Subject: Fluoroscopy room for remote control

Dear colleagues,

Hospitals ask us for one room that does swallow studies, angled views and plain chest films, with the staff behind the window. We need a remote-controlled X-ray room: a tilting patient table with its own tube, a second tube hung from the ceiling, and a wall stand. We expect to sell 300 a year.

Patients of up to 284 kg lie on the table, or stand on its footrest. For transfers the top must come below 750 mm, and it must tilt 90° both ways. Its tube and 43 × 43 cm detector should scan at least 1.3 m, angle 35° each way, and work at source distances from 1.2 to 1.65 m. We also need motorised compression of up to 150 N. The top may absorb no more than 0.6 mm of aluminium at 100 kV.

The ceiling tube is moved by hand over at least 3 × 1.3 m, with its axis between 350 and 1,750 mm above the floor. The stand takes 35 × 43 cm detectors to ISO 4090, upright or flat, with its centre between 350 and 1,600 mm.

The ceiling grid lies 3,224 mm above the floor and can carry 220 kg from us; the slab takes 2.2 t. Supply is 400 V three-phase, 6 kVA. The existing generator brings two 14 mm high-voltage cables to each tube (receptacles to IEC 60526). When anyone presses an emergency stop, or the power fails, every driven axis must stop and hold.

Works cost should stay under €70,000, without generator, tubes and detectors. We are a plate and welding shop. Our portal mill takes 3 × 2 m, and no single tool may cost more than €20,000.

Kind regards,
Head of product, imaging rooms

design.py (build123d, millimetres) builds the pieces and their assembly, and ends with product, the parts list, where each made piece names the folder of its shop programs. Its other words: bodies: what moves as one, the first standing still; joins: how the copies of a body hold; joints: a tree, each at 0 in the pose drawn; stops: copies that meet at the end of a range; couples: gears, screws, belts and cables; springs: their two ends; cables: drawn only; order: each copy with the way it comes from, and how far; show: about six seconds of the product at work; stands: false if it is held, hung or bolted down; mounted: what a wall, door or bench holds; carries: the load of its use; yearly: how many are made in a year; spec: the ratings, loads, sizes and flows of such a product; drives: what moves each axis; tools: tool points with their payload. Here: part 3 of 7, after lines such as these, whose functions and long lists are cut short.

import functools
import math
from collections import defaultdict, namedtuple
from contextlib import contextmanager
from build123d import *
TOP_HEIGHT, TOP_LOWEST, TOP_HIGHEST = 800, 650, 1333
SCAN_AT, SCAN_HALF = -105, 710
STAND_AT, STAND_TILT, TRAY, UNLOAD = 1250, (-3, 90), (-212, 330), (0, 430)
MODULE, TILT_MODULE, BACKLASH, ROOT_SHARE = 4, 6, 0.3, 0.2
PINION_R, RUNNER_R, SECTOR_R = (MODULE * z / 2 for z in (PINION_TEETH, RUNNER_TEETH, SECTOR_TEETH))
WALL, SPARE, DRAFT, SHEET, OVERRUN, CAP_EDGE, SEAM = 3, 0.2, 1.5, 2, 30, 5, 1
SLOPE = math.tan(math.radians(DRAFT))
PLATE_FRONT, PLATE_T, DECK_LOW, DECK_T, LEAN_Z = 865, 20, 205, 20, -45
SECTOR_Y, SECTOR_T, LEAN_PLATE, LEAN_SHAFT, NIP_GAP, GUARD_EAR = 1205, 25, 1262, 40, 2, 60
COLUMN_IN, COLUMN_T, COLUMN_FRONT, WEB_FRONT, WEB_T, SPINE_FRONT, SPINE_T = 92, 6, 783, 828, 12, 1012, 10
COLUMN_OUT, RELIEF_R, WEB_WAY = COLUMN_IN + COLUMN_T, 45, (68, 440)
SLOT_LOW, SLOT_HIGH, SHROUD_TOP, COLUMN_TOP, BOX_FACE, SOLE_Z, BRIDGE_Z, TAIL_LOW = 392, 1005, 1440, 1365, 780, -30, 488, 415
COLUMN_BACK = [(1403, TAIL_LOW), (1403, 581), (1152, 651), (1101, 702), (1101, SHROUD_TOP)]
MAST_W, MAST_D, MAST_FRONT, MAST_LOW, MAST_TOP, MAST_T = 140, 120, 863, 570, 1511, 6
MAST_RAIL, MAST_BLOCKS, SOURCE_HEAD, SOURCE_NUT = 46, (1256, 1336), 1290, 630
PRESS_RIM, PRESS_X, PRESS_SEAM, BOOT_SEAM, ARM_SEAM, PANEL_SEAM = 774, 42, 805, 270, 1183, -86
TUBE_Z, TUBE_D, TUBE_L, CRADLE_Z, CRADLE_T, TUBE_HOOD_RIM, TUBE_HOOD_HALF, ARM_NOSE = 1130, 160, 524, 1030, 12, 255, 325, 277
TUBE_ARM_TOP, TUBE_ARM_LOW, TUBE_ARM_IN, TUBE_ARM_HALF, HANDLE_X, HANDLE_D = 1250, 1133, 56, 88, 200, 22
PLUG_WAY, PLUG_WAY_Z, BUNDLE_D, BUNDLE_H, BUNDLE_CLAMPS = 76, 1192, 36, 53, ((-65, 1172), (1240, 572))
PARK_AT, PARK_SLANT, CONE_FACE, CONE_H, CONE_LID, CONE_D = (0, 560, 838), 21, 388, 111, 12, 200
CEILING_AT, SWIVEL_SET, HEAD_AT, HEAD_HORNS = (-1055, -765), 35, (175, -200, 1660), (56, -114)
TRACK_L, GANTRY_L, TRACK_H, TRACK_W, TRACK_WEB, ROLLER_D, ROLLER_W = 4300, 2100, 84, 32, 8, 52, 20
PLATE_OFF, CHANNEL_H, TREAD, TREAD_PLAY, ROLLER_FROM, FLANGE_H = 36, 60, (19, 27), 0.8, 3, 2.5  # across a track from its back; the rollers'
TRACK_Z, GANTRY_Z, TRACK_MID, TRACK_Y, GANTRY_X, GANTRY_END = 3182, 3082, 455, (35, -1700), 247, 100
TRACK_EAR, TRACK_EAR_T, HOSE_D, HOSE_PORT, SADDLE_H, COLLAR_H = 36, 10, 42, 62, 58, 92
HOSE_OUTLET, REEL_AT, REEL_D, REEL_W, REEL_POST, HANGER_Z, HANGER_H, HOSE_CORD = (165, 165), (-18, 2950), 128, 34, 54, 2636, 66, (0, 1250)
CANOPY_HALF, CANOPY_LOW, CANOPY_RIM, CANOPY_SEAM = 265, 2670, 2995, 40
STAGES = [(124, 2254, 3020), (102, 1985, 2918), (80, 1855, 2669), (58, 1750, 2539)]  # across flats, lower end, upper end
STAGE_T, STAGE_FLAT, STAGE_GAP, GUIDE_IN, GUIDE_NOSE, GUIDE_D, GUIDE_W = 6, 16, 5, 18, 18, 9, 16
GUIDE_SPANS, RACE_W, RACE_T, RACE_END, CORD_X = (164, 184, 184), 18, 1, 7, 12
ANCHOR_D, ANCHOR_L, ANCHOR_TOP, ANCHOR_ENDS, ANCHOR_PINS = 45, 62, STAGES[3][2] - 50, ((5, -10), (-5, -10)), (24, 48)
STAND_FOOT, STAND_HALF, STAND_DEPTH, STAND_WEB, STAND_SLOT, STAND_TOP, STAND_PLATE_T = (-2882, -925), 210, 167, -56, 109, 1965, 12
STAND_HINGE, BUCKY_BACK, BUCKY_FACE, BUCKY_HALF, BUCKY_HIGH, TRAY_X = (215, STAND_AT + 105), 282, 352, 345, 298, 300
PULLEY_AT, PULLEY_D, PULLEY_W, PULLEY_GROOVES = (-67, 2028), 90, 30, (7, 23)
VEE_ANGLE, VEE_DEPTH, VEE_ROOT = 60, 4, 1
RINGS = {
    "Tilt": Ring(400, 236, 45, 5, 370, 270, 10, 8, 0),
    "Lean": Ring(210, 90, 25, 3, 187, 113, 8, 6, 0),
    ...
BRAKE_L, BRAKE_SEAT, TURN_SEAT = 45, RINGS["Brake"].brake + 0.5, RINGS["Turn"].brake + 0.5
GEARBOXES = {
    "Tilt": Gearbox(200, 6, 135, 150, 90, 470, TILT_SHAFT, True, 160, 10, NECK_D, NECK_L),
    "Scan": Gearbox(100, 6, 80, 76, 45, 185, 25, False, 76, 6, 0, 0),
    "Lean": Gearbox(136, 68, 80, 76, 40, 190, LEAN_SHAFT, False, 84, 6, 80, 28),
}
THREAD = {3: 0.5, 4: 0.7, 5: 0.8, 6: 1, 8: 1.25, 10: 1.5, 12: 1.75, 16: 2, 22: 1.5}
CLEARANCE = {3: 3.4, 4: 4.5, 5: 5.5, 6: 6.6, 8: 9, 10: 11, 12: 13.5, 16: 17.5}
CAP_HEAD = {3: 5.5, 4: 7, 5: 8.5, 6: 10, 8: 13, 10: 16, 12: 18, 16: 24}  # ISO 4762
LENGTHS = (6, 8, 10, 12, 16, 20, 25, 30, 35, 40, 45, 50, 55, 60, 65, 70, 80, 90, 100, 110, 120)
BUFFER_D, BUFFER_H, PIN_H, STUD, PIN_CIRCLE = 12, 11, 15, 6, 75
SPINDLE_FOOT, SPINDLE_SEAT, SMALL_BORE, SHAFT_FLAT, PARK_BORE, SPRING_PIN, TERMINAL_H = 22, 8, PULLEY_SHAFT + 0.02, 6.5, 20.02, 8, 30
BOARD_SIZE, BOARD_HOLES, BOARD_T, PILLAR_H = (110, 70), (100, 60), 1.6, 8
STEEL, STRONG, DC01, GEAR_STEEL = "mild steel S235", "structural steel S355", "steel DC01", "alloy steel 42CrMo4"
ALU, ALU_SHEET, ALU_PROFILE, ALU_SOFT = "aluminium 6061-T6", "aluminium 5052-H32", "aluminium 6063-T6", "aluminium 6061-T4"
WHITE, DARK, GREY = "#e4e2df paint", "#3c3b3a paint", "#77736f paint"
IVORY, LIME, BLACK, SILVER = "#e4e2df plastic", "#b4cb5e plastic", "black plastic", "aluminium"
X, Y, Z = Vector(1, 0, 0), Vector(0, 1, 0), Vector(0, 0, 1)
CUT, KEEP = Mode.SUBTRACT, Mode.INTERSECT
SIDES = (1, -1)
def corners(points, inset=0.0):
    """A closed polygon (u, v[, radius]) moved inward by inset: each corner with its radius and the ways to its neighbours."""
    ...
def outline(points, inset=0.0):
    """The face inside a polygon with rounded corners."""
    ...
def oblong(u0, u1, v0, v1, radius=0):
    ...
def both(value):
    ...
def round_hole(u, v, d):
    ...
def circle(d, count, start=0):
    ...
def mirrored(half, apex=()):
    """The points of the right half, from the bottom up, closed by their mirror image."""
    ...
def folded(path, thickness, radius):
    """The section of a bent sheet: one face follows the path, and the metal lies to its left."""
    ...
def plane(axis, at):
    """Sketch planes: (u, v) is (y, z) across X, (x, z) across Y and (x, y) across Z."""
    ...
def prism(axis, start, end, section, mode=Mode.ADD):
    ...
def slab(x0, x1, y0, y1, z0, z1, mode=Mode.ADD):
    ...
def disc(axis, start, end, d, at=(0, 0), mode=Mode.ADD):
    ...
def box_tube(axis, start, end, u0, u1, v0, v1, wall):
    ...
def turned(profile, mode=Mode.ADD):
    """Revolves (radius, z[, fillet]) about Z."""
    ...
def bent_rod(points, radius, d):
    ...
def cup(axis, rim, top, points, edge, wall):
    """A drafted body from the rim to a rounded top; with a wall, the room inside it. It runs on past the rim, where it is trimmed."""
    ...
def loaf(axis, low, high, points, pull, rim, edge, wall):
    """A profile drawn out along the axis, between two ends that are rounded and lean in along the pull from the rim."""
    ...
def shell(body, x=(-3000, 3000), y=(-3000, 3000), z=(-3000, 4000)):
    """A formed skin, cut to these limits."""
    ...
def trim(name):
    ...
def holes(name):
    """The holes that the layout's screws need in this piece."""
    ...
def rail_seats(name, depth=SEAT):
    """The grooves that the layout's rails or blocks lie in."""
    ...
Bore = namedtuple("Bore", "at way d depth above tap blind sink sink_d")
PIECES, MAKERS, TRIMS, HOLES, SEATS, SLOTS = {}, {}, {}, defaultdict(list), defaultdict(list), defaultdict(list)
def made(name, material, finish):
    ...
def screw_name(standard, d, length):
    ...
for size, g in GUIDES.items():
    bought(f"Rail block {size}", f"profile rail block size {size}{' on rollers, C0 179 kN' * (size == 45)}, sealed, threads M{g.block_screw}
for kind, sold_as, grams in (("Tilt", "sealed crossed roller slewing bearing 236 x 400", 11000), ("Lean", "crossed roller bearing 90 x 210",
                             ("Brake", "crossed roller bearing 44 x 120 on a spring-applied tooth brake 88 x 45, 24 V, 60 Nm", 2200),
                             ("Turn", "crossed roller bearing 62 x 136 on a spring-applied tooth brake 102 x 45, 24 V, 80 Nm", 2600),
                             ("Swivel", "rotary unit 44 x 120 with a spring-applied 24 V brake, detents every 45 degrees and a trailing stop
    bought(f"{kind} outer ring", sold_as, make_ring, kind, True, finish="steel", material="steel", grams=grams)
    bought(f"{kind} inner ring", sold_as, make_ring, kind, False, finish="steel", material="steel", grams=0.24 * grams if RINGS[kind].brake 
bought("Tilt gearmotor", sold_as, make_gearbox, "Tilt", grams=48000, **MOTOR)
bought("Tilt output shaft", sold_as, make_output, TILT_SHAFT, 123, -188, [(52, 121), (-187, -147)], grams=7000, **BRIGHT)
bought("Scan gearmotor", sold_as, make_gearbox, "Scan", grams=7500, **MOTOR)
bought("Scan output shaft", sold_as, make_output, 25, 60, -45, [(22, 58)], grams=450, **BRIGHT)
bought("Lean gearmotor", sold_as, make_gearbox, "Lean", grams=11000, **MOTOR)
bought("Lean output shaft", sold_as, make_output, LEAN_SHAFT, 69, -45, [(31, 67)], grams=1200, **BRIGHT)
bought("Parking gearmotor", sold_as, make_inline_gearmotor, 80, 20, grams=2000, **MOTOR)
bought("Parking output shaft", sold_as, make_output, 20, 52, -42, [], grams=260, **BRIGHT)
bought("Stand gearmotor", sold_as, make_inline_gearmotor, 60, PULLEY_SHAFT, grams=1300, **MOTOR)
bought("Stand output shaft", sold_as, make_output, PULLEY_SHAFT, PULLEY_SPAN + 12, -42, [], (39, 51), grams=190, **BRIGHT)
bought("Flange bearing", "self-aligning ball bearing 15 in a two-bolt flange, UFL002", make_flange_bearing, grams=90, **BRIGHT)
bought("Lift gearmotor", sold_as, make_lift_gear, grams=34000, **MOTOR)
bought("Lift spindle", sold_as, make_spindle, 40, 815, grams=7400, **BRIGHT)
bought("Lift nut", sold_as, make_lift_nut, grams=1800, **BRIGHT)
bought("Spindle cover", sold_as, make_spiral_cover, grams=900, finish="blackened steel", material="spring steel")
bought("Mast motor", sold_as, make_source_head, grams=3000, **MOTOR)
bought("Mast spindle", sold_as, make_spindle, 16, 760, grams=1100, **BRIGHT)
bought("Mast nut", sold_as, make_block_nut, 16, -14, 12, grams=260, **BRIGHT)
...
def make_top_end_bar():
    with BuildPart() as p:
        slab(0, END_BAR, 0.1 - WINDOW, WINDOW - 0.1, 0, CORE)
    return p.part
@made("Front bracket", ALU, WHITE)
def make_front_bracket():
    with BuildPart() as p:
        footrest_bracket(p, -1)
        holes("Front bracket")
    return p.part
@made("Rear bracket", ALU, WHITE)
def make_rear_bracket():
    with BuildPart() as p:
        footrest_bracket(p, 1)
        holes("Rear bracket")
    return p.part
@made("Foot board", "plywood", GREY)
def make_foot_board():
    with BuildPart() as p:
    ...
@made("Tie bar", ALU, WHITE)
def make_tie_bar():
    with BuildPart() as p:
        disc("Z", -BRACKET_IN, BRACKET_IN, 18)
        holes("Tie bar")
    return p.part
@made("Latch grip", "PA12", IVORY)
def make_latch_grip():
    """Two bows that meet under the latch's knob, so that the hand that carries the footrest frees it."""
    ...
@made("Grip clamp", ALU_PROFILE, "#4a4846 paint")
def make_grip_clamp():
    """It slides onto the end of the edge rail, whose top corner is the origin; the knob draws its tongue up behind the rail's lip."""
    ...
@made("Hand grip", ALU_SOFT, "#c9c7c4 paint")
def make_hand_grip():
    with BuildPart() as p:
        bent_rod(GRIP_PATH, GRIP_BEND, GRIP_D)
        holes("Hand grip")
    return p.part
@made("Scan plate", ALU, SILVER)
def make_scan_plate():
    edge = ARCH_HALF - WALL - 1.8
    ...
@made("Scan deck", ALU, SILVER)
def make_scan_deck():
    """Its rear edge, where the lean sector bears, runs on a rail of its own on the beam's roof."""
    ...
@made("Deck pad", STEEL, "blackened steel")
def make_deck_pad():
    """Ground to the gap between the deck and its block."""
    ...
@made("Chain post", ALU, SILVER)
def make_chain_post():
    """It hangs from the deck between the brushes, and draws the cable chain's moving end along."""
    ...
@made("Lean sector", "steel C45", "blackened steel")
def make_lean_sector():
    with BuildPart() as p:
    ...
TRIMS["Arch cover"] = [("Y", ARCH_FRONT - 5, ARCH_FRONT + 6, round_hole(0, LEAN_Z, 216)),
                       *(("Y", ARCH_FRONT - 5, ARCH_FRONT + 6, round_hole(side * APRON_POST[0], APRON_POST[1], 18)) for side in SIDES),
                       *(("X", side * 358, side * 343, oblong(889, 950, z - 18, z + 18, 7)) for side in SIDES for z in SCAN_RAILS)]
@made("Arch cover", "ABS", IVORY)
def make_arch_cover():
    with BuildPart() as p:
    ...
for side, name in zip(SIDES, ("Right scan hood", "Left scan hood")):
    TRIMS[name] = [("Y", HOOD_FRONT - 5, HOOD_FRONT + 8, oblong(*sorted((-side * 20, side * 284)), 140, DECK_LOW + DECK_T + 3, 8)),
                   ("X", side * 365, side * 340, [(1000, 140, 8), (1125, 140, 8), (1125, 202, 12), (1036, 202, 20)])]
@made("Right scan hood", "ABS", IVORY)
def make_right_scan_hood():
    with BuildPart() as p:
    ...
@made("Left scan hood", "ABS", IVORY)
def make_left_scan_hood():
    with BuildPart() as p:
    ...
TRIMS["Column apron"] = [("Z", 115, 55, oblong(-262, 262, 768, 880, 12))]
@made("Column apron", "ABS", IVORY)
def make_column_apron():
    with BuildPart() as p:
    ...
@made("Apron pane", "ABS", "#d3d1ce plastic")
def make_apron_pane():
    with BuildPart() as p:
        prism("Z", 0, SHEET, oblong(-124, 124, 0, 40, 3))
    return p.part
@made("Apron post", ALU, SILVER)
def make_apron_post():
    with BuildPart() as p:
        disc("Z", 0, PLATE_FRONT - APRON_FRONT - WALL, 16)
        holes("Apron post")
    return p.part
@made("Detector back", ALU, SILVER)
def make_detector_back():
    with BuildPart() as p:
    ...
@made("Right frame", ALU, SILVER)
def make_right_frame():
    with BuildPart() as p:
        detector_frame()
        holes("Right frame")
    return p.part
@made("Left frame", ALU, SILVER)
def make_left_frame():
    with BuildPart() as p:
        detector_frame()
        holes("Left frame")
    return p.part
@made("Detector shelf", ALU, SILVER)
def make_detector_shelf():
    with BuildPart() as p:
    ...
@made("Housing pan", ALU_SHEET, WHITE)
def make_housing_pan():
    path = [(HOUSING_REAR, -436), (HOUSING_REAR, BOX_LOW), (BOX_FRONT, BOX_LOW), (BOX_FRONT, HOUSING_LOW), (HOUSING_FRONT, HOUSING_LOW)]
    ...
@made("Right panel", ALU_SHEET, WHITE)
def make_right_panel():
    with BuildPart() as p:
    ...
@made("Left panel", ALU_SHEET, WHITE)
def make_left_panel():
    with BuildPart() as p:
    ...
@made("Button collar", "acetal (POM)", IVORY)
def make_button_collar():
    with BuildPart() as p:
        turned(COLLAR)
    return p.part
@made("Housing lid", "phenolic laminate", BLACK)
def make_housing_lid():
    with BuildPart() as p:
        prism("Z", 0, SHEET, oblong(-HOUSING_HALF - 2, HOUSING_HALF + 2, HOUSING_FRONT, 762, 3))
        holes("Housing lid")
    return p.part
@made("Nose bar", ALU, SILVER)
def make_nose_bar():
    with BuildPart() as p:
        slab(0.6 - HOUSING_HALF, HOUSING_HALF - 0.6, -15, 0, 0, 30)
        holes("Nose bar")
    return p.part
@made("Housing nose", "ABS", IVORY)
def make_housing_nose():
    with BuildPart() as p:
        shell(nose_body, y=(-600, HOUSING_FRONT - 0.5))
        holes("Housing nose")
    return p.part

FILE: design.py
# ---------------------------------------------------------------- column (carriage frame)
WEB_REAR, LEAN_PINION_Z = WEB_FRONT + WEB_T, LEAN_Z + SECTOR_R + PINION_R
COLUMN_UNDER = [(937, SLOT_LOW), (937, BRIDGE_Z), (1256, BRIDGE_Z), (1256, TAIL_LOW)]


@made("Column side", STRONG, WHITE)
def make_column_side():
    """Without windows: with web and spine the two sides make the box that the tube's weight twists when the table is upright."""
    back = [(1398, TAIL_LOW), (1398, 576, 5), (1149, 645, 30), (1096, 698, 30), (1096, COLUMN_TOP, 5)]
    with BuildPart() as p:
        prism("X", -COLUMN_T / 2, COLUMN_T / 2, [(COLUMN_FRONT, -40), (WEB_REAR, -40), (WEB_REAR, SLOT_LOW, 4), *COLUMN_UNDER, *back, (MAST_FRONT, COLUMN_TOP, 5), (MAST_FRONT + RELIEF_R, SLOT_HIGH, RELIEF_R), (COLUMN_FRONT, SLOT_HIGH)])
        holes("Column side")
    return p.part


@made("Column web", STRONG, WHITE)
def make_column_web():
    with BuildPart() as p:
        prism("Y", 0, WEB_T, mirrored([(COLUMN_IN, LEAN_Z - COLUMN_IN, COLUMN_IN), (COLUMN_IN, SLOT_HIGH)]))
        disc("Y", 0, WEB_T, 26, WEB_WAY, CUT)  # cable way
        holes("Column web")
    return p.part


@made("Column front", STRONG, WHITE)
def make_column_front():
    """It closes the column's foot to a box, which takes 2.5 kN m of torsion with the table upright: 23 MPa."""
    with BuildPart() as p:
        prism("Y", 0, COLUMN_T, oblong(-COLUMN_IN, COLUMN_IN, SOLE_Z, SLOT_LOW + 24))
        for u, v in circle(RINGS["Lean"].inner_circle, RINGS["Lean"].count)[1:3]:  # driver holes
            disc("Y", 0, COLUMN_T, 18, (u, LEAN_Z + v), CUT)
        for side in SIDES:
            disc("Y", 0, COLUMN_T, 12, (PRESS_X + side * 23, 366), CUT)
        holes("Column front")
    return p.part


@made("Column shelf", STRONG, WHITE)
def make_column_shelf():
    """It ends the box above; the compressor's motor is let down past it."""
    with BuildPart() as p:
        slab(-COLUMN_IN, PRESS_X - 33, BOX_FACE + COLUMN_T, WEB_FRONT, 0, COLUMN_T)
    return p.part


@made("Column sole", STRONG, WHITE)
def make_column_sole():
    """It closes the box below from side to side, and brings its torque to the lean ring's screws."""
    with BuildPart() as p:
        slab(-COLUMN_IN, COLUMN_IN, BOX_FACE + COLUMN_T, WEB_FRONT, 0, WEB_T)
    return p.part


@made("Column floor", STRONG, WHITE)
def make_column_floor():
    """It carries the box on behind the web, and ties the sides together as far as the lean drive."""
    with BuildPart() as p:
        prism("X", -COLUMN_IN, COLUMN_IN, folded([(WEB_REAR, SLOT_LOW), *COLUMN_UNDER[:2], (LEAN_PLATE, BRIDGE_Z)], COLUMN_T, 9))
    return p.part


@made("Column rib", STEEL, WHITE)
def make_column_rib():
    with BuildPart() as p:
        prism("Z", -5, 5, [(-COLUMN_IN, 780), (COLUMN_IN, 780), (COLUMN_IN, WEB_FRONT), (74, WEB_FRONT), (74, 790), (-74, 790), (-74, WEB_FRONT), (-COLUMN_IN, WEB_FRONT)])
        holes("Column rib")
    return p.part


@made("Column spine", STRONG, WHITE)
def make_column_spine():
    with BuildPart() as p:
        prism("Y", 0, SPINE_T, oblong(-COLUMN_IN, COLUMN_IN, BRIDGE_Z + COLUMN_T, COLUMN_TOP))
        prism("Y", 0, SPINE_T, oblong(-21, 21, SOURCE_HEAD - 1, COLUMN_TOP + 20, 2), CUT)
        prism("Y", 0, SPINE_T, oblong(-24, 24, SOURCE_NUT - 22, SOURCE_NUT + 22, 8), CUT)
        for side in SIDES:  # ways for the cables with their plugs, and for the buffers
            prism("Y", 0, SPINE_T, oblong(side * (MAST_RAIL - 10), side * 120, 508, 620, 10), CUT)
        holes("Column spine")
    return p.part

@made("Lean plate", STRONG, WHITE)
def make_lean_plate():
    with BuildPart() as p:
        prism("Y", 0, 12, mirrored([(COLUMN_IN, LEAN_PINION_Z - GEARBOXES["Lean"].side / 2, 60), (COLUMN_IN, 540)]))
        disc("Y", 0, 12, GEARBOXES["Lean"].neck_d, (0, LEAN_PINION_Z), CUT)
        holes("Lean plate")
    return p.part


GUARD_EARS = circle(2 * GUARD_EAR, 4)[:3]


@made("Lean guard", "PA12", BLACK)
def make_lean_guard():
    """It stands on the lean plate and closes round the pinion; the sector passes through it with 2 to spare, so no finger reaches the mesh."""
    bore_r, near, far = PINION_R + MODULE + 3, LEAN_PLATE - SECTOR_Y - SECTOR_T - NIP_GAP, LEAN_PLATE - SECTOR_Y + NIP_GAP
    with BuildPart() as p:
        turned([(0, 0), (bore_r + 5, 0), (bore_r + 5, far + 4, 2), (0, far + 4)])
        for u, v in GUARD_EARS:
            prism("Z", 0, 4, oblong(min(u, 0) - 8, max(u, 0) + 8, -8, v + 8, 7))
        disc("Z", 0, far, 2 * bore_r, mode=CUT)
        disc("Z", near, far, 2 * (SECTOR_R + MODULE + NIP_GAP), (0, -SECTOR_R - PINION_R), CUT)
        holes("Lean guard")
    return p.part


@made("Shroud side", ALU_SHEET, WHITE)
def make_shroud_side():
    with BuildPart() as p:
        prism("X", -SHEET / 2, SHEET / 2, [(796, SLOT_LOW + 1, 3), *COLUMN_UNDER, *COLUMN_BACK, (MAST_FRONT - 4, SHROUD_TOP, 4), (MAST_FRONT - 4, SLOT_HIGH + 4, 3), (796, SLOT_HIGH + 4, 3)])
        holes("Shroud side")
    return p.part


@made("Shroud back", ALU_SHEET, WHITE)
def make_shroud_back():
    with BuildPart() as p:
        prism("X", -COLUMN_OUT, COLUMN_OUT, folded(COLUMN_BACK, SHEET, 3))
    return p.part


BOOT = [(COLUMN_OUT, WEB_REAR), (COLUMN_OUT, BOX_FACE), (-COLUMN_OUT, BOX_FACE), (-COLUMN_OUT, WEB_REAR)]


@made("Column boot", ALU_SHEET, WHITE)
def make_column_boot():
    with BuildPart() as p:
        prism("Z", -40, BOOT_SEAM - SEAM / 2, folded(BOOT, SHEET, 3))
        holes("Column boot")
    return p.part


@made("Boot collar", ALU_SHEET, WHITE)
def make_boot_collar():
    with BuildPart() as p:
        prism("Z", BOOT_SEAM + SEAM / 2, SLOT_LOW - 2, folded(BOOT, SHEET, 3))
        holes("Boot collar")
    return p.part


@made("Column strip", ALU_SHEET, WHITE)
def make_column_strip():
    with BuildPart() as p:
        prism("Y", -SHEET, 0, oblong(-79, 79, SLOT_LOW - 1, SLOT_HIGH + 4, 2))
        holes("Column strip")
    return p.part


@made("Mast", STRONG, WHITE)
def make_mast():
    with BuildPart() as p:
        box_tube("Z", MAST_LOW, MAST_TOP, -MAST_W / 2, MAST_W / 2, MAST_FRONT, MAST_FRONT + MAST_D, MAST_T)
        rail_seats("Mast")
        holes("Mast")
    return p.part


@made("Mast lid", STEEL, WHITE)
def make_mast_lid():
    with BuildPart() as p:
        prism("Z", 0, 8, oblong(3 - MAST_W / 2, MAST_W / 2 - 3, MAST_FRONT + 3, MAST_FRONT + MAST_D - 3, 8))
        holes("Mast lid")
    return p.part


def mast_cap_body(wall):
    return cup("Z", SHROUD_TOP, MAST_TOP + 8 + WALL, oblong(-90, 90, 800, 1090, 36), 16, wall)


@made("Mast cap", "ABS", IVORY)
def make_mast_cap():
    with BuildPart() as p:
        shell(mast_cap_body, z=(SHROUD_TOP, 2000))
        holes("Mast cap")
    return p.part


@made("Arm root", STRONG, WHITE)
def make_arm_root():
    with BuildPart() as p:
        prism("Y", -12, 0, oblong(-68, 68, TUBE_ARM_LOW + 8, 1420, 6))
        disc("Y", -12, 0, PLUG_WAY, (0, PLUG_WAY_Z), CUT)
        holes("Arm root")
    return p.part


ARM_GAP = WALL + 1.7  # from the cover's outline to the frame's


@made("Arm cheek", STRONG, WHITE)
def make_arm_cheek():
    top, low, root, nose = TUBE_ARM_TOP - ARM_GAP, TUBE_ARM_LOW + ARM_GAP, MAST_FRONT - 12, ARM_NOSE + 12
    with BuildPart() as p:
        prism("X", -4, 4, [(root, low + 12), (root, 1410), (830, 1410, 5), (815, top, 12), (nose, top), (nose, 1050), (490, 1035, 60), (610, low, 60), (800, low, 10)])
        prism("X", -4, 4, [(335, 1095, 20), (475, 1085, 40), (585, 1180, 30), (790, 1180, 10), (790, 1205, 10), (335, 1205, 20)], CUT)
        holes("Arm cheek")
    return p.part


@made("Arm nose", STRONG, WHITE)
def make_arm_nose():
    with BuildPart() as p:
        prism("Y", 0, 12, oblong(-70, 70, 1040, TUBE_Z + 85, 10))
        disc("Y", 0, 12, TURN_SEAT, (0, TUBE_Z), CUT)
        holes("Arm nose")
    return p.part


def arm_cover_body(wall, side):
    rear, front = MAST_FRONT + 50, ARM_NOSE - 50
    shape = [(rear, TUBE_ARM_LOW, 22), (rear, 1437, 22), (800, 1437, 24), (794, TUBE_ARM_TOP, 14), (front, TUBE_ARM_TOP, 22), (front, 1012, 22), (510, 995, 90), (635, TUBE_ARM_LOW, 70)]
    groove = [(side * (TUBE_ARM_HALF + x), ARM_SEAM + z, r) for z, x, r in mirrored([(15, 10, 0), (15, 0, 0), (3.5, 0, 5)], [(0, -3.5, 1)])]
    return cup("X", 0, side * TUBE_ARM_HALF, shape, 16, wall).cut(Solid.extrude(plane("Y", front - 10) * outline(groove, -wall), Y * (rear - front + 20)))


right_arm_body, left_arm_body = (functools.partial(arm_cover_body, side=side) for side in SIDES)


@made("Right arm cover", "ABS", IVORY)
def make_right_arm_cover():
    with BuildPart() as p:
        shell(right_arm_body, x=(0.5, 100), y=(ARM_NOSE + 2, MAST_FRONT - 6))
        holes("Right arm cover")
    return p.part


@made("Left arm cover", "ABS", IVORY)
def make_left_arm_cover():
    with BuildPart() as p:
        shell(left_arm_body, x=(-100, -0.5), y=(ARM_NOSE + 2, MAST_FRONT - 6))
        holes("Left arm cover")
    return p.part


HOOD_FOOT, HOOD_CREST, HANDLE_SCREWS = 1015, 1346, (45, 150)


@made("Cradle back", ALU, WHITE)
def make_cradle_back():
    inset = WALL + 0.5
    with BuildPart() as p:
        prism("Y", -10, 0, mirrored([(TUBE_HOOD_HALF - inset, HOOD_FOOT + inset, 20), (TUBE_HOOD_HALF - inset, HOOD_CREST - inset, 20), (128, HOOD_CREST - inset, 5), (108, 1360, 20)]))
        disc("Y", -10, 0, RINGS["Turn"].inner, (0, TUBE_Z), CUT)
        for side in SIDES:  # vents
            for k in range(5):
                prism("Y", -10, 0, oblong(side * 130, side * 205, 1130 + 30 * k, 1140 + 30 * k, 5), CUT)
        holes("Cradle back")
    return p.part


@made("Cradle plate", ALU, GREY)
def make_cradle_plate():
    with BuildPart() as p:
        prism("Z", 0, CRADLE_T, mirrored([(135, -52, 10), (240, -25, 15), (240, TUBE_HOOD_RIM - 10)]))
        disc("Z", 0, CRADLE_T, 56, mode=CUT)
        disc("Z", 0, CRADLE_T, 32, (60, 216), CUT)
        holes("Cradle plate")
    return p.part


@made("Cradle gusset", ALU, GREY)
def make_cradle_gusset():
    rear, low = TUBE_HOOD_RIM - 10, CRADLE_Z + CRADLE_T
    with BuildPart() as p:
        prism("X", -6, 6, [(rear, low), (rear, 1200), (rear - 30, 1200, 10), (100, low + 30, 10), (100, low)])
        holes("Cradle gusset")
    return p.part


def tube_hood_body(wall):
    """Two D-shaped wings that sweep back from a fuller belt."""
    def profile(front, low, high, under, over):
        run, back = (TUBE_HOOD_RIM - front) * SLOPE, TUBE_HOOD_RIM + OVERRUN
        return [(back, low - OVERRUN * SLOPE), (front, low + run, under), (front, high - run, over), (back, high + OVERRUN * SLOPE)]
    rows = ((100, -160), (TUBE_HOOD_HALF + 20, -84))  # x, front
    wing = Solid.make_loft([(plane("X", x) * outline(profile(front, HOOD_FOOT, HOOD_CREST, 44, 260), wall)).outer_wire() for x, front in rows], ruled=True)
    wing = wing.split(Plane((TUBE_HOOD_HALF - wall, TUBE_HOOD_RIM, 0), z_dir=X - Y * SLOPE), Keep.BOTTOM)
    wing = wing.fillet(22 - wall, wing.faces().sort_by(Axis.X)[-1].edges().sort_by(Axis.Y)[:-1])
    belt = loaf("X", -165, 165, profile(-176, HOOD_FOOT - 3, 1366, 64, 260), -Y, TUBE_HOOD_RIM, 50, wall)
    return belt.fuse(wing, wing.mirror(Plane.YZ))


TRIMS["Tube hood"] = [("Z", HOOD_FOOT - 8, CRADLE_Z - 1, oblong(-130, 130, -56, TUBE_HOOD_RIM + 20, 12))]


@made("Tube hood", "ABS", IVORY)
def make_tube_hood():
    with BuildPart() as p:
        shell(tube_hood_body, y=(-300, TUBE_HOOD_RIM))
        trim("Tube hood")
        holes("Tube hood")
    return p.part


HANDLE_PATH, HANDLE_BEND = [(0, 180, 0), (0, -62, 0), (0, -84, -110), (0, -84, -186)], 48


@made("Tube handle", ALU_SOFT, "#9a9793 paint")
def make_tube_handle():
    with BuildPart() as p:
        bent_rod(HANDLE_PATH, HANDLE_BEND, HANDLE_D)
        holes("Tube handle")
    return p.part


@made("Handle spacer", ALU, SILVER)
def make_handle_spacer():
    with BuildPart() as p:
        turned([(3.3, 0), (8, 0), (8, 26), (3.3, 26)])
    return p.part


# ---------------------------------------------------------------- compressor (carriage frame; the arm in the hinge's frame)
PARK = Plane(PARK_AT, x_dir=Z.rotate(Axis.Y, -PARK_SLANT), z_dir=-X.rotate(Axis.Y, -PARK_SLANT))


@made("Compressor slide", STEEL, "zinc steel")
def make_compressor_slide():
    with BuildPart() as p:
        prism("Y", -8, 0, oblong(-90, 90, 690, 910, 3))
        holes("Compressor slide")
    return p.part


@made("Compressor leg", STEEL, "zinc steel")
def make_compressor_leg():
    with BuildPart() as p:
        slab(-4, 4, 0, 18, 700, 900)
        holes("Compressor leg")
    return p.part


@made("Compressor face", ALU, SILVER)
def make_compressor_face():
    with BuildPart() as p:
        prism("Y", -12, 0, oblong(-96.3, 96.3, 680, 930, 3))
        disc("Y", -12, 0, 16, (62, 908), CUT)
        holes("Compressor face")
    return p.part


@made("Park bracket", ALU, SILVER)
def make_park_bracket():
    with BuildPart() as p:
        prism("Z", 0, 12, oblong(-40, 40, -40, 760 - PARK_AT[1], 0))
        disc("Z", 0, 12, 24, mode=CUT)
        holes("Park bracket")
    return p.part


def compressor_cover_body(wall):
    return cup("Y", PRESS_RIM, 716, [(100, 650, 24), (100, 960, 24), (0, 975, 400), (-100, 960, 24), (-100, 650, 24), (0, 635, 400)], 18, wall)


TRIMS["Compressor cover"] = TRIMS["Compressor skirt"] = [("Y", 710, 722, [(v.X, v.Z, 7) for v in (PARK.from_local_coords((t, 0, s)) for t, s, _ in oblong(-42, 42, -16, 51))])]


@made("Compressor cover", "ABS", IVORY)
def make_compressor_cover():
    with BuildPart() as p:
        shell(compressor_cover_body, y=(0, PRESS_RIM), z=(PRESS_SEAM + SEAM / 2, 1000))
        trim("Compressor cover")
        holes("Compressor cover")
    return p.part


@made("Compressor skirt", "ABS", IVORY)
def make_compressor_skirt():
    with BuildPart() as p:
        shell(compressor_cover_body, y=(0, PRESS_RIM), z=(600, PRESS_SEAM - SEAM / 2))
        trim("Compressor skirt")
        holes("Compressor skirt")
    return p.part


BOSS_RIM = 716 - SPARE - PARK_AT[1]  # with a glue line


def boss_body(wall):
    return cup("Y", BOSS_RIM, -58, [(-64, 56, 26), (64, 56, 26), (76, -34, 40), (0, -104, 50), (-76, -34, 40)], 16, wall)


TRIMS["Hinge boss"] = [("Z", 62, 44, oblong(-13, 13, -13, BOSS_RIM + 20, 13))]


@made("Hinge boss", "ABS", IVORY)
def make_hinge_boss():
    with BuildPart() as p:
        shell(boss_body, y=(-100, BOSS_RIM))
        trim("Hinge boss")
    return p.part


CRANK_FROM, CRANK_TO, CRANK_HALF, CRANK_GROOVE, ROD_D = 57, 190, 36, (2, 1), 22
ROD_KNEE = Vector(0, 200, CONE_FACE + CONE_H + CONE_LID + ROD_D / 2)
ROD_AT = (ROD_KNEE - PARK.origin).dot(PARK.z_dir)
ROD_ROOT = PARK.origin + PARK.z_dir * ROD_AT
ROD_WAY = (ROD_KNEE - ROD_ROOT).normalized()
ROD_PATH, ROD_BEND = [tuple(ROD_ROOT - ROD_WAY * 24), tuple(ROD_KNEE), (0, CONE_D / 2 + 8, ROD_KNEE.Z)], 60


@made("Park crank", ALU, WHITE)
def make_park_crank():
    with BuildPart() as p:
        prism("Z", CRANK_FROM, CRANK_TO, oblong(-48, 48, -CRANK_HALF, CRANK_HALF, 10))
        for side in SIDES:
            slab(*both(CRANK_GROOVE[0] / 2), side * (CRANK_HALF - CRANK_GROOVE[1]), side * CRANK_HALF, CRANK_FROM, CRANK_TO, CUT)
        holes("Park crank")
    return p.part


@made("Cone rod", ALU_SOFT, WHITE)
def make_cone_rod():
    with BuildPart() as p:
        bent_rod(ROD_PATH, ROD_BEND, ROD_D)
        holes("Cone rod")
    return p.part


def cone_body(wall):
    side = [(-CONE_D / 2 - 1, CONE_H + OVERRUN), (-CONE_D / 2 + 2, 62, 30), (-52, 0, 24), (52, 0, 24), (CONE_D / 2 - 2, 62, 30), (CONE_D / 2 + 1, CONE_H + OVERRUN)]
    half = (Plane.XZ * outline(side, wall)).split(Plane.YZ)
    return Solid.revolve(half, 360, Axis.Z)


@made("Compression cone", "ABS", IVORY)
def make_compression_cone():
    with BuildPart() as p:
        shell(cone_body, z=(-10, CONE_H - 0.1))  # a glue line under the lid
    return p.part


@made("Cone lid", "ABS", IVORY)
def make_cone_lid():
    """An open ring, held by its tab: rod and screws stay outside the beam."""
    with BuildPart() as p:
        disc("Z", 0, CONE_LID, CONE_D)
        prism("Z", 0, CONE_LID, mirrored([(80, 40), (24, 180, 14)]))
        disc("Z", 0, CONE_LID, CONE_D - 60, mode=CUT)
        holes("Cone lid")
    return p.part


@made("Interface board", "FR4", "green plastic")
def make_interface_board():
    with BuildPart() as p:
        prism("Z", 0, BOARD_T, oblong(-BOARD_SIZE[0] / 2, BOARD_SIZE[0] / 2, -BOARD_SIZE[1] / 2, BOARD_SIZE[1] / 2))
        with GridLocations(*BOARD_HOLES, 2, 2):
            Hole(1.6)
    return p.part


# ---------------------------------------------------------------- ceiling unit (from the telescope's axis)
def track(length):
    """A channel with a raised tread above and below. Flanged rollers straddle it; plain ones float across it, 4 each way."""
    (near, far), half, low, high = TREAD, CHANNEL_H / 2, -ROLLER_D / 2, ROLLER_D / 2 + TREAD_PLAY
    prism("X", -length / 2, length / 2, oblong(0, TRACK_W, -TRACK_H / 2, TRACK_H / 2, 2))
    prism("X", -length / 2, length / 2, oblong(TRACK_WEB, TRACK_W + 5, -half, half, 1), CUT)
    slab(-length / 2, length / 2, near, far, -half, low)
    slab(-length / 2, length / 2, near, far, high, half)


@made("Ceiling rail", ALU_PROFILE, SILVER)
def make_ceiling_rail():
    with BuildPart() as p:
        track(TRACK_L)
        prism("X", -TRACK_L / 2, TRACK_L / 2, oblong(-TRACK_EAR, TRACK_WEB, TRACK_H / 2 - TRACK_EAR_T, TRACK_H / 2, 2))  # the ceiling's bolts stand here, outside the rollers' channel
        holes("Ceiling rail")
    return p.part


@made("Bridge rail", ALU_PROFILE, SILVER)
def make_bridge_rail():
    with BuildPart() as p:
        track(GANTRY_L)
        holes("Bridge rail")
    return p.part


@made("Bridge truck", ALU, SILVER)
def make_bridge_truck():
    with BuildPart() as p:
        prism("X", -340, 340, [(0, 0), (80, 0), (80, 10), (10, 10), (10, 80), (0, 80)])
        holes("Bridge truck")
    return p.part


CHEEK_X, CHEEK_LOW, BULKHEAD_TOP = GANTRY_X - PLATE_OFF - 5, 2925, 2985


@made("Trolley cheek", ALU_SHEET, WHITE)
def make_trolley_cheek():
    with BuildPart() as p:
        prism("X", -5, 5, [(-100, CHEEK_LOW, 10), (100, CHEEK_LOW, 10), (100, 2990, 10), (48, 3055, 10), (48, GANTRY_Z + 24, 10), (-395, GANTRY_Z + 24, 10), (-395, 3040, 10)])
        holes("Trolley cheek")
    return p.part


@made("Trolley bulkhead", ALU_SHEET, WHITE)
def make_trolley_bulkhead():
    edge = lambda z: CANOPY_HALF - WALL - 0.4 - (CANOPY_RIM - z) * SLOPE
    with BuildPart() as p:
        prism("Y", -5, 5, mirrored([(170, 2700, 10), (edge(2760), 2760, 10), (edge(BULKHEAD_TOP), BULKHEAD_TOP, 5)]))
        for side in SIDES:
            slab(side * CHEEK_X - 5.1, side * CHEEK_X + 5.1, -5, 5, CHEEK_LOW, BULKHEAD_TOP, CUT)
        holes("Trolley bulkhead")
    return p.part


def canopy_body(wall):
    side = [(290, CANOPY_RIM + OVERRUN), (272, CANOPY_LOW, 50), (-200, CANOPY_LOW, 260), (-490, 2822, 120), (-506, CANOPY_RIM + OVERRUN)]
    return loaf("X", -CANOPY_HALF, CANOPY_HALF, side, -Z, CANOPY_RIM, 44, wall)


TRIMS["Canopy front"] = [("Z", CANOPY_LOW - 5, CANOPY_LOW + 6, oblong(-66, 66, -66, 66, 40))]
TRIMS["Canopy rear"] = TRIMS["Canopy front"] + [("Z", CANOPY_LOW - 5, CANOPY_LOW + 6, round_hole(*HOSE_OUTLET, HOSE_PORT))]


@made("Canopy front", "ABS", IVORY)
def make_canopy_front():
    with BuildPart() as p:
        shell(canopy_body, y=(-600, CANOPY_SEAM - 1), z=(0, CANOPY_RIM))
        trim("Canopy front")
        holes("Canopy front")
    return p.part


@made("Canopy rear", "ABS", IVORY)
def make_canopy_rear():
    with BuildPart() as p:
        shell(canopy_body, y=(CANOPY_SEAM + 1, 600), z=(0, CANOPY_RIM))
        trim("Canopy rear")
        holes("Canopy rear")
    return p.part


def stage_section(flats):
    return oblong(-flats / 2, flats / 2, -flats / 2, flats / 2, flats / 2 - STAGE_FLAT)


def sleeve(flats, wall, length):
    prism("Z", 0, length, stage_section(flats))
    prism("Z", 0, length, stage_section(flats - 2 * wall), CUT)


def stage(k):
    flats, low, high = STAGES[k]
    sleeve(flats, STAGE_T, high - low)
    if k < 3:
        slab(STAGE_FLAT + 3, STAGE_FLAT + 5, -flats / 2, 1.5 - flats / 2, 0, high - low, CUT)  # a line along the profile
        along, across = both(flats / 2 - STAGE_T + RACE_T), both(RACE_W / 2 + 0.1)
        for x, y in ((along, across), (across, along)):  # grooves for the steel races
            slab(*x, *y, 0, high - low, CUT)


@made("First stage", ALU_PROFILE, WHITE)
def make_first_stage():
    with BuildPart() as p:
        stage(0)
        holes("First stage")
    return p.part


@made("Second stage", ALU_PROFILE, WHITE)
def make_second_stage():
    with BuildPart() as p:
        stage(1)
        holes("Second stage")
    return p.part


@made("Third stage", ALU_PROFILE, WHITE)
def make_third_stage():
    with BuildPart() as p:
        stage(2)
        holes("Third stage")
    return p.part


@made("Fourth stage", ALU_PROFILE, WHITE)
def make_fourth_stage():
    with BuildPart() as p:
        stage(3)
        holes("Fourth stage")
    return p.part


@made("Rope anchor", STEEL, "zinc steel")
def make_rope_anchor():
    """Each rope has a terminal of its own in it. The upper dowel carries the head; the lower one stands free, and catches it if that one fails."""
    with BuildPart() as p:
        disc("Z", -ANCHOR_L, 0, ANCHOR_D)
        holes("Rope anchor")
    return p.part


@made("First collar", "ABS", IVORY)
def make_first_collar():
    with BuildPart() as p:
        sleeve(STAGES[0][0] + 6, 2.9, 12)
    return p.part


@made("Second collar", "ABS", IVORY)
def make_second_collar():
    with BuildPart() as p:
        sleeve(STAGES[1][0] + 6, 2.9, 12)
    return p.part


@made("Swivel flange", ALU, WHITE)
def make_swivel_flange():
    with BuildPart() as p:
        turned([(20, 0), (62, 0), (62, 10), (20, 10)])
        holes("Swivel flange")
    return p.part


# ---------------------------------------------------------------- ceiling head (from the tube's middle)
SWIVEL_AXIS, UPRIGHT_Y, HEAD_BACK, HEAD_FRONT, HEAD_LOW, HEAD_TOP, HEAD_HALF, GRIP_T = (-HEAD_AT[0], -HEAD_AT[1]), 112, 90, -185, -92, 104, 108, 22
SWIVEL_LOW = STAGES[3][1] - 10 - RINGS["Swivel"].height - HEAD_AT[2]


@made("Swivel arm", STEEL, WHITE)
def make_swivel_arm():
    u, v = SWIVEL_AXIS
    with BuildPart() as p:
        prism("Z", -12, 0, [(-70, UPRIGHT_Y + 12), (66, UPRIGHT_Y + 12), (66, 155, 15), (u + 10, v + 62, 40), (u - 70, v + 30, 40), (u - 40, v - 62, 40)])
        disc("Z", -12, 0, 42, SWIVEL_AXIS, CUT)
        holes("Swivel arm")
    return p.part


@made("Swivel upright", STEEL, WHITE)
def make_swivel_upright():
    with BuildPart() as p:
        prism("Y", 0, 12, oblong(-72, 72, -72, 72, 10))
        disc("Y", 0, 12, BRAKE_SEAT, mode=CUT)
        holes("Swivel upright")
    return p.part


@made("Head back", ALU, WHITE)
def make_head_back():
    with BuildPart() as p:
        prism("Y", -10, 0, oblong(3.6 - HEAD_HALF, HEAD_HALF - 3.6, HEAD_LOW, HEAD_TOP - 3.6, 28))
        disc("Y", -10, 0, 42, mode=CUT)
        holes("Head back")
    return p.part


@made("Head cradle", ALU, WHITE)
def make_head_cradle():
    with BuildPart() as p:
        prism("Z", 0, 12, mirrored([(45, HEAD_FRONT + WALL), (70, HEAD_FRONT + 40), (70, HEAD_BACK - 10)]))
        disc("Z", 0, 12, 56, mode=CUT)
        holes("Head cradle")
    return p.part


def head_cover_body(wall):
    return cup("Y", HEAD_BACK, HEAD_FRONT, oblong(-HEAD_HALF, HEAD_HALF, HEAD_LOW - 60, HEAD_TOP, 28), 12, wall)


TRIMS["Head cover"] = [("X", side * 115, side * 90, oblong(-77, 170, -77, 77, 77)) for side in SIDES]


@made("Head cover", "ABS", IVORY)
def make_head_cover():
    with BuildPart() as p:
        shell(head_cover_body, y=(-300, HEAD_BACK), z=(HEAD_LOW, 200))
        trim("Head cover")
        holes("Head cover")
    return p.part


GRIP_EDGE, LOOP_OUTSIDE = 8, mirrored([(176, -170, 22), (108, -36, 20), (106, 96, 12)]) + [(0, -262, 280)]
LOOP_FACE, BRAKE_KEYS = HEAD_FRONT - SPARE - GRIP_T, ((-104, -70), (-87, -79), (70, -88), (87, -79), (104, -70))
LOOP_WINDOW = [(139, -160, 9), (104, -92, 9), (0, -134, 200), (-104, -92, 9), (-139, -160, 9), (0, -232, 252)]


@made("Loop handle", ALU, "#c4c2bf paint")
def make_loop_handle():
    with BuildPart() as p:
        prism("Z", 0, GRIP_T, LOOP_OUTSIDE)
        prism("Z", 0, GRIP_T, LOOP_WINDOW, CUT)
        fillet(p.edges().filter_by(Plane.XY), GRIP_EDGE)
        holes("Loop handle")
    return p.part


@made("Filter frame", "acetal (POM)", "#3a3836 plastic")
def make_filter_frame():
    with BuildPart() as p:
        prism("Z", 0, 40, oblong(-119, 119, -128, 88, 22))
        prism("Z", 0, 40, oblong(-70, 70, -85, 55, 12), CUT)
        holes("Filter frame")
    return p.part


@made("Filter rail", ALU_PROFILE, WHITE)
def make_filter_rail():
    with BuildPart() as p:
        prism("Y", -100, 70, [(-10, 0, 1), (10, 0, 1), (10, -10), (6, -10), (6, -16), (10, -16), (10, -26, 1), (-10, -26, 1), (-10, -16), (-6, -16), (-6, -10), (-10, -10)])
        holes("Filter rail")
    return p.part


# ---------------------------------------------------------------- wall stand (from the middle of the column's front, at the floor)
STAND_SECTION = [(0, -STAND_HALF, 30), (0, STAND_HALF, 30), (-STAND_DEPTH, 170, 22), (-STAND_DEPTH, -170, 22)]
STAND_PORTS = [(x, side * y) for x, y in ((STAND_WEB - 3, 178), (13 - STAND_DEPTH, 160)) for side in SIDES]
STAND_DUCT, WEIGHT_X, WEIGHT = (-110, -166), PULLEY_AT[0] - PULLEY_D / 2, (90, 300, 220)  # 47 kg, as much as carriage, bucky and tray


@made("Stand column", ALU_PROFILE, WHITE)
def make_stand_column():
    low, high = STAND_PLATE_T, STAND_TOP
    with BuildPart() as p:
        prism("Z", low, high, STAND_SECTION)
        prism("Z", low, high, outline(STAND_SECTION, 4), CUT)
        slab(STAND_WEB - 6, STAND_WEB, -192, 192, low, high)
        slab(-10, 10, -STAND_SLOT - 4, STAND_SLOT + 4, low, high, CUT)
        for port in STAND_PORTS:
            disc("Z", low, high, 14, port)
        for side in SIDES:
            slab(3 - STAND_DEPTH, 13 - STAND_DEPTH, side * 152, side * 161, low, high)
            for x in (STAND_WEB - 18, 3 - STAND_DEPTH):  # ribs that guide the counterweight
                slab(x, x + 13, side * (WEIGHT[1] / 2 + 0.5), side * (WEIGHT[1] / 2 + 4.5), low, high)
            for x in (WEIGHT_X + WEIGHT[0] / 2 + 0.5, WEIGHT_X - WEIGHT[0] / 2 - 6.5):  # these keep it off the tips of the rails' screws
                slab(x, x + 6, side * 128, side * 132, low, high)
        holes("Stand column")
    return p.part


def stand_plate():
    prism("Z", 0, STAND_PLATE_T, STAND_SECTION)
    slab(-3, 5, 3.5 - STAND_SLOT, STAND_SLOT - 3.5, 0, STAND_PLATE_T, CUT)


@made("Stand foot", STEEL, DARK)
def make_stand_foot():
    with BuildPart() as p:
        stand_plate()
        prism("Z", 0, STAND_PLATE_T, oblong(-STAND_DEPTH - 45, -STAND_DEPTH + 30, -115, 115, 15))  # tab for the rear anchors
        holes("Stand foot")
    return p.part


@made("Stand head", STEEL, DARK)
def make_stand_head():
    with BuildPart() as p:
        stand_plate()
        for side in SIDES:
            prism("Z", 0, STAND_PLATE_T, oblong(PULLEY_AT[0] + side * PULLEY_D / 2 - 8, PULLEY_AT[0] + side * PULLEY_D / 2 + 8, -18, 18, 8), CUT)
        disc("Z", 0, STAND_PLATE_T, 16, STAND_DUCT, CUT)
        disc("Z", 0, STAND_PLATE_T, 12, (-40, -130), CUT)
        holes("Stand head")
    return p.part


@made("Stand strip", ALU_SHEET, WHITE)
def make_stand_strip():
    with BuildPart() as p:
        prism("X", -3, 0, oblong(4 - STAND_SLOT, STAND_SLOT - 4, 0, STAND_TOP + STAND_PLATE_T))
        holes("Stand strip")
    return p.part


STAND_CAP_RIM = STAND_TOP - 3


def stand_cap_body(wall):
    return cup("Z", STAND_CAP_RIM, 2088, [(c.X, c.Y, r) for c, r, *_ in corners(STAND_SECTION, -3.7)], 20, wall)


@made("Stand cap", "ABS", IVORY)
def make_stand_cap():
    with BuildPart() as p:
        shell(stand_cap_body, z=(STAND_CAP_RIM, 2200))
        holes("Stand cap")
    return p.part


@made("Cap panel", "ABS", IVORY)
def make_cap_panel():
    """It lies on the cap's front, and carries the strip on between the slots."""
    half = STAND_SLOT - 5
    with BuildPart() as p:
        prism("Z", 0, SHEET, mirrored([(half, -6, 2), (half, 83, 14)]))
        holes("Cap panel")
    return p.part


@made("Counterweight", STEEL, DARK)
def make_counterweight():
    with BuildPart() as p:
        Box(*WEIGHT)
        holes("Counterweight")
    return p.part


@made("Pulley bracket", ALU, SILVER)
def make_pulley_bracket():
    with BuildPart() as p:
        prism("Z", 0, 12, oblong(-40, 40, STAND_TOP + STAND_PLATE_T - PULLEY_AT[1], 34, 0))
        disc("Z", 0, 12, 18, mode=CUT)
        holes("Pulley bracket")
    return p.part


@made("Rope pulley", ALU, SILVER)
def make_rope_pulley():
    """The ropes wedge in its grooves, and slip only at 650 N on the carriage."""
    r, flank = PULLEY_D / 2, (VEE_DEPTH + 3) * math.tan(math.radians(VEE_ANGLE / 2))
    with BuildPart() as p:
        turned(oblong(SMALL_BORE / 2, r + 2, 0, PULLEY_W))
        for z in PULLEY_GROOVES:
            turned([(r + 3, z - flank), (r - VEE_DEPTH, z, VEE_ROOT), (r + 3, z + flank)], CUT)
        holes("Rope pulley")
    return p.part


@made("Stand slide", STEEL, WHITE)
def make_stand_slide():
    with BuildPart() as p:
        prism("X", 0, 10, oblong(-STAND_SLOT - 3, STAND_SLOT + 3, -135, 160, 3))
        prism("X", 0, 10, oblong(-35, 35, -90, 90, 20), CUT)
        holes("Stand slide")
    return p.part


@made("Stand arm", STEEL, WHITE)
def make_stand_arm():
    with BuildPart() as p:
        prism("Y", -3, 3, [(STAND_WEB + 40, -130), (50, -130, 40), (245, 8, 25), (277, 95, 40), (277, 167, 62), (STAND_WEB + 40, 160)])
        disc("Y", -3, 3, BRAKE_SEAT, (STAND_HINGE[0], STAND_HINGE[1] - STAND_AT), CUT)
        holes("Stand arm")
    return p.part


@made("Bucky ear", ALU, WHITE)
def make_bucky_ear():
    back = BUCKY_BACK - STAND_HINGE[0]
    with BuildPart() as p:
        prism("Y", -5, 5, [(back, -75), (back, 75), (-25, 66, 30), (-90, 15, 12), (-90, -15, 12), (-25, -66, 30)])
        disc("Y", -5, 5, 40, mode=CUT)
        holes("Bucky ear")
    return p.part


TRAY_PIN = (-20, -235)


@made("Bucky back", ALU, WHITE)
def make_bucky_back():
    with BuildPart() as p:
        prism("X", 0, 8, oblong(3.6 - BUCKY_HALF, BUCKY_HALF - 3.6, 9.6 - BUCKY_HIGH, BUCKY_HIGH - 16, 24))
        prism("X", 0, 8, oblong(TRAY_PIN[0] + TRAY[0] - BUFFER_D / 2, TRAY_PIN[0] + TRAY[1] + BUFFER_D / 2, TRAY_PIN[1] - 7, TRAY_PIN[1] + 7, 5), CUT)
        disc("X", 0, 8, 38, (258, -130), CUT)
        holes("Bucky back")
    return p.part


def bucky_body(wall):
    body = cup("X", BUCKY_BACK, BUCKY_FACE, mirrored([(BUCKY_HALF, 6 - BUCKY_HIGH, 26), (BUCKY_HALF, BUCKY_HIGH - 10, 26)], [(0, BUCKY_HIGH + 24, 2600)]), 16, wall)
    slope, scoop = Vector(-1, 0, 1).normalized(), 130  # the chin rest
    return body.cut(Solid.make_cylinder(scoop + wall, 300, Plane(Vector(BUCKY_FACE, 0, BUCKY_HIGH - 22) + Y.cross(slope) * scoop - slope * 100, z_dir=slope)))


TRIMS["Bucky front"] = [("X", BUCKY_BACK - 1, 330, oblong(-BUCKY_HALF - 16, 20 - BUCKY_HALF, -269, 269, 11))]  # the tray's slot


@made("Bucky front", "ABS", LIME)
def make_bucky_front():
    with BuildPart() as p:
        shell(bucky_body, x=(BUCKY_BACK, 500))
        trim("Bucky front")
        holes("Bucky front")
    return p.part


TRAY_HALF, TRAY_T, CASSETTE_Y, TRAY_GRIP, TRAY_SLOT = 264, 6, -330, 4, 88
CASSETTE_SIDE, CASSETTE_HALF, LIP_H = 193, 229.75, 19.7  # the pocket takes 383.5 +1 by 15 +1 -2, to ISO 4090


@made("Tray guide", "acetal (POM)", BLACK)
def make_tray_guide():
    with BuildPart() as p:
        prism("Y", -315, 315, [(-10, -6), (-0.2, -6), (-0.2, 0.2), (TRAY_T + 0.2, 0.2), (TRAY_T + 0.2, -6), (14, -6), (14, 14), (-10, 14)])
        holes("Tray guide")
    return p.part

@made("Tray", ALU_SHEET, "#9b9996 paint")
def make_tray():
    with BuildPart() as p:
        prism("X", 0, TRAY_T, oblong(-690, 0, -TRAY_HALF, TRAY_HALF, 4))
        prism("X", 0, TRAY_T, oblong(-100, 30, -205, 205, 15), CUT)  # two prongs stay in the guides when it is right out
        prism("X", 0, TRAY_T, oblong(-720, -530, TRAY_GRIP - 60, TRAY_GRIP + 60, 8), CUT)
        for z in (TRAY_GRIP + z for z in both(TRAY_SLOT)):
            prism("X", 0, TRAY_T, oblong(-626, -555, z - 3, z + 3, 3), CUT)
        holes("Tray")
    return p.part


@made("Tray handle", "ABS", "#cfcdca plastic")
def make_tray_handle():
    with BuildPart() as p:
        prism("Z", 0, 22, [(-648, -TRAY_HALF, 8), (-648, -58, 8), (-702, -58, 14), (-702, 66, 14), (-648, 66, 8), (-648, TRAY_HALF, 8), (-692, TRAY_HALF, 14), (-790, 0, 620), (-692, -TRAY_HALF, 14)])
        fillet(p.faces().sort_by(Axis.Z)[-1].edges(), CAP_EDGE)
        holes("Tray handle")
    return p.part


@made("Cassette clamp", ALU_PROFILE, GREY)
def make_cassette_clamp():
    """The detector slides down between two of them, under their felted lips."""
    with BuildPart() as p:
        prism("Y", -190, 190, [(0, 0), (LIP_H, 0), (LIP_H, -9), (LIP_H + 2.5, -9), (LIP_H + 2.5, 4), (4, 4), (4, 18), (0, 18)])
        holes("Cassette clamp")
    return p.part


LOOP_PATH, LOOP_BEND, LOOP_D = [(0, 235, -40), (0, 435, -40), (0, 500, -280), (0, 290, -280), (0, 290, -190)], 40, 20


@made("Patient grip", ALU_SOFT, "#a9a7a4 paint")
def make_patient_grip():
    with BuildPart() as p:
        bent_rod(LOOP_PATH, LOOP_BEND, LOOP_D)
        holes("Patient grip")
    return p.part


PADDLE, PADDLE_RIM, PADDLE_FACE = oblong(268, 502, -250, 495, 115), -62, -8


@made("Paddle bracket", STEEL, WHITE)
def make_paddle_bracket():
    with BuildPart() as p:
        prism("Z", -45, 45, folded([(48, STAND_SLOT + 7), (8, STAND_SLOT + 7), (8, 218), (PADDLE_RIM, 218), (PADDLE_RIM, 400)], 4, 4))
        holes("Paddle bracket")
    return p.part


@made("Paddle back", ALU, WHITE)
def make_paddle_back():
    with BuildPart() as p:
        prism("X", 0, 8, outline(PADDLE, WALL + 0.5))
        holes("Paddle back")
    return p.part


def paddle_body(wall):
    return cup("X", PADDLE_RIM, PADDLE_FACE, PADDLE, 20, wall)


@made("Paddle cover", "ABS", IVORY)
def make_paddle_cover():
    with BuildPart() as p:
        shell(paddle_body, x=(PADDLE_RIM + 0.5, 100))
        holes("Paddle cover")
    return p.part


# ---------------------------------------------------------------- placing and fastening
# Cap screws are of class 12.9. Every screw and stud in metal goes in with medium thread locker.
PLACES, AT, BODY, JOINS, STOPS, STEPS = defaultdict(list), {}, {}, [], [], [[]]
ROOM, TABLE, CARRIAGE = Pos(0, 0, 0), Pos(0, 0, TOP_HEIGHT), Pos(SCAN_AT, 0, TOP_HEIGHT)
CEILING, STAND = Pos(*CEILING_AT, 0), Pos(*STAND_FOOT, 0)
HEAD, BUCKY = CEILING * Rot(0, 0, SWIVEL_SET) * Pos(*HEAD_AT), STAND * Pos(0, 0, STAND_AT)
HALF_TURN = Rot(0, 0, 180)


def spot(frame, *point):
    return (frame * Pos(*point)).position


def way_in(frame, way):
    return spot(frame, *way) - frame.position


def facing(frame, origin, z_dir, x_dir=None):
    return frame * Plane(origin, x_dir=x_dir or (Y if abs(z_dir.X) > 0.9 else X), z_dir=z_dir).location


def rounded(vector):
    return [round(v, 4) for v in vector]


def place(name, body, at):
    PLACES[name].append(at)
    copy = f"{name}-{len(PLACES[name])}"
    AT[copy], BODY[copy] = at, body
    return copy


def step(copies, come, travel):
    """come: the side it comes from, or a list of straight moves from its place outward."""
    how = {"path": [rounded(move) for move in come]} if isinstance(come, list) else {"from": rounded(come), "travel": travel}
    STEPS[-1].append({"put": list(copies), **(how if STEPS[-1] else {})})
    return copies


def put(name, body, at, come=Z, travel=300, **joins):
    copy = step([place(name, body, at)], come, travel)[0]
    for kind, others in joins.items():
        JOINS.extend([copy, other, kind] for other in ([others] if isinstance(others, str) else others))
    return copy


def put_unit(come, travel, *parts):
    return step([place(*part) for part in parts], come, travel)


@contextmanager
def group(name, come, travel=300):
    STEPS.append([])
    yield
    steps = STEPS.pop()
    STEPS[-1].append({"group": name, "steps": steps})
    step([f"@{name}"], come, travel)


def bore(copy, at, way, d, depth, above=0.5, tap=False, blind=0, sink=0, sink_d=0):
    """Notes a hole, given in the room's frame, for the piece of this copy."""
    own, known = AT[copy].inverse(), HOLES[copy.rpartition("-")[0]]
    hole = Bore(spot(own, *at), way_in(own, way), d, depth, above, tap, blind, sink, sink_d)
    for k, h in enumerate(known):  # the copies of a piece share their holes
        if (h.at - hole.at).cross(hole.way).length < 0.05 and abs(h.way.dot(hole.way)) > 0.999 and (h.at + h.way * h.depth / 2 - hole.at - hole.way * depth / 2).length < depth / 2 + 1:
            known[k] = max(h, hole, key=lambda each: each.depth)
            return
    known.append(hole)


def tapped(copy, at, way, d, reach, wall, thread=0):
    depth = wall + 0.5 if wall else thread or math.ceil(reach + 1.6 * THREAD[d])
    bore(copy, at, way, d, depth, 1, True, 0 if wall else depth + math.ceil(2 * THREAD[d]))


def screws(d, frame, points, way, grip, through, into, wall=None, sink=0, standard="ISO4762", length=None, travel=0, thread=0, path=None):
    """Screws from these points along way, through grip of the first copies into the last: through its wall, or into a blind hole, whose thread may be given."""
    through, way = [through] if isinstance(through, str) else through, way_in(frame, way)
    length = length or max(n for n in LENGTHS if n <= grip - sink + (min(wall, 2 * d) if wall else thread - 0.5 if thread else 1.8 * d) + 0.01)
    copies = []
    for point in points:
        seat = spot(frame, *point) + way * sink
        copies.append(place(screw_name(standard, d, length), BODY[into], Plane(seat, z_dir=-way).location))
        for copy in through:
            bore(copy, seat, way, CLEARANCE[d], grip - sink + 0.5, sink=sink * (copy == through[0]), sink_d=CAP_HEAD[d] + 1)
        tapped(into, seat + way * (grip - sink), way, d, length - grip + sink, wall, thread)
    return step(copies, path or -way, travel or length + sink + 5)


def buttons(frame, points, way, grip, through, into, wall=None, d=4, path=None):
    screws(d, frame, points, way, grip, through, into, wall, standard="ISO7380", path=path)


def cover_screws(frame, points, way, pull, rim, cover, into, spare=0.0):
    """Screws square to a cover's drafted wall; the points lie on its outline at the rim. spare: room for a wall that comes out thick."""
    seats = [Vector(p) + way * (abs(Vector(p).dot(pull) - rim * sum(pull)) * SLOPE - spare) for p in points]
    buttons(frame, seats, (way - pull * SLOPE).normalized(), WALL + 0.5 + spare, cover, into)


def set_screw(frame, tip, way, into, depth, d=6, length=12, proud=0):
    """Its tip stands at this point, depth below the surface."""
    way, tip = way_in(frame, way), spot(frame, *tip)
    tapped(into, tip - way * depth, way, d, 0, depth - proud + 1)
    return step([place(screw_name("ISO4026", d, length), BODY[into], Plane(tip - way * length, z_dir=-way).location)], -way, depth + 5)[0]

def screw_in(name, frame, point, normal, into, wall=None, travel=12, lift=0, path=None, x_dir=None):
    """A bought part that is screwed in by its own stud."""
    thread = PIECES[name]["threads"][0]
    tapped(into, spot(frame, *point), -way_in(frame, normal), thread["d"], -thread["to"][2], wall)
    return put(name, BODY[into], facing(frame, Vector(point) + normal * lift, normal, x_dir), path or way_in(frame, normal), travel)


def grid(us, vs, ws):
    as_list = lambda value: value if isinstance(value, (tuple, list)) else [value]
    return [(u, v, w) for u in as_list(us) for v in as_list(vs) for w in as_list(ws)]
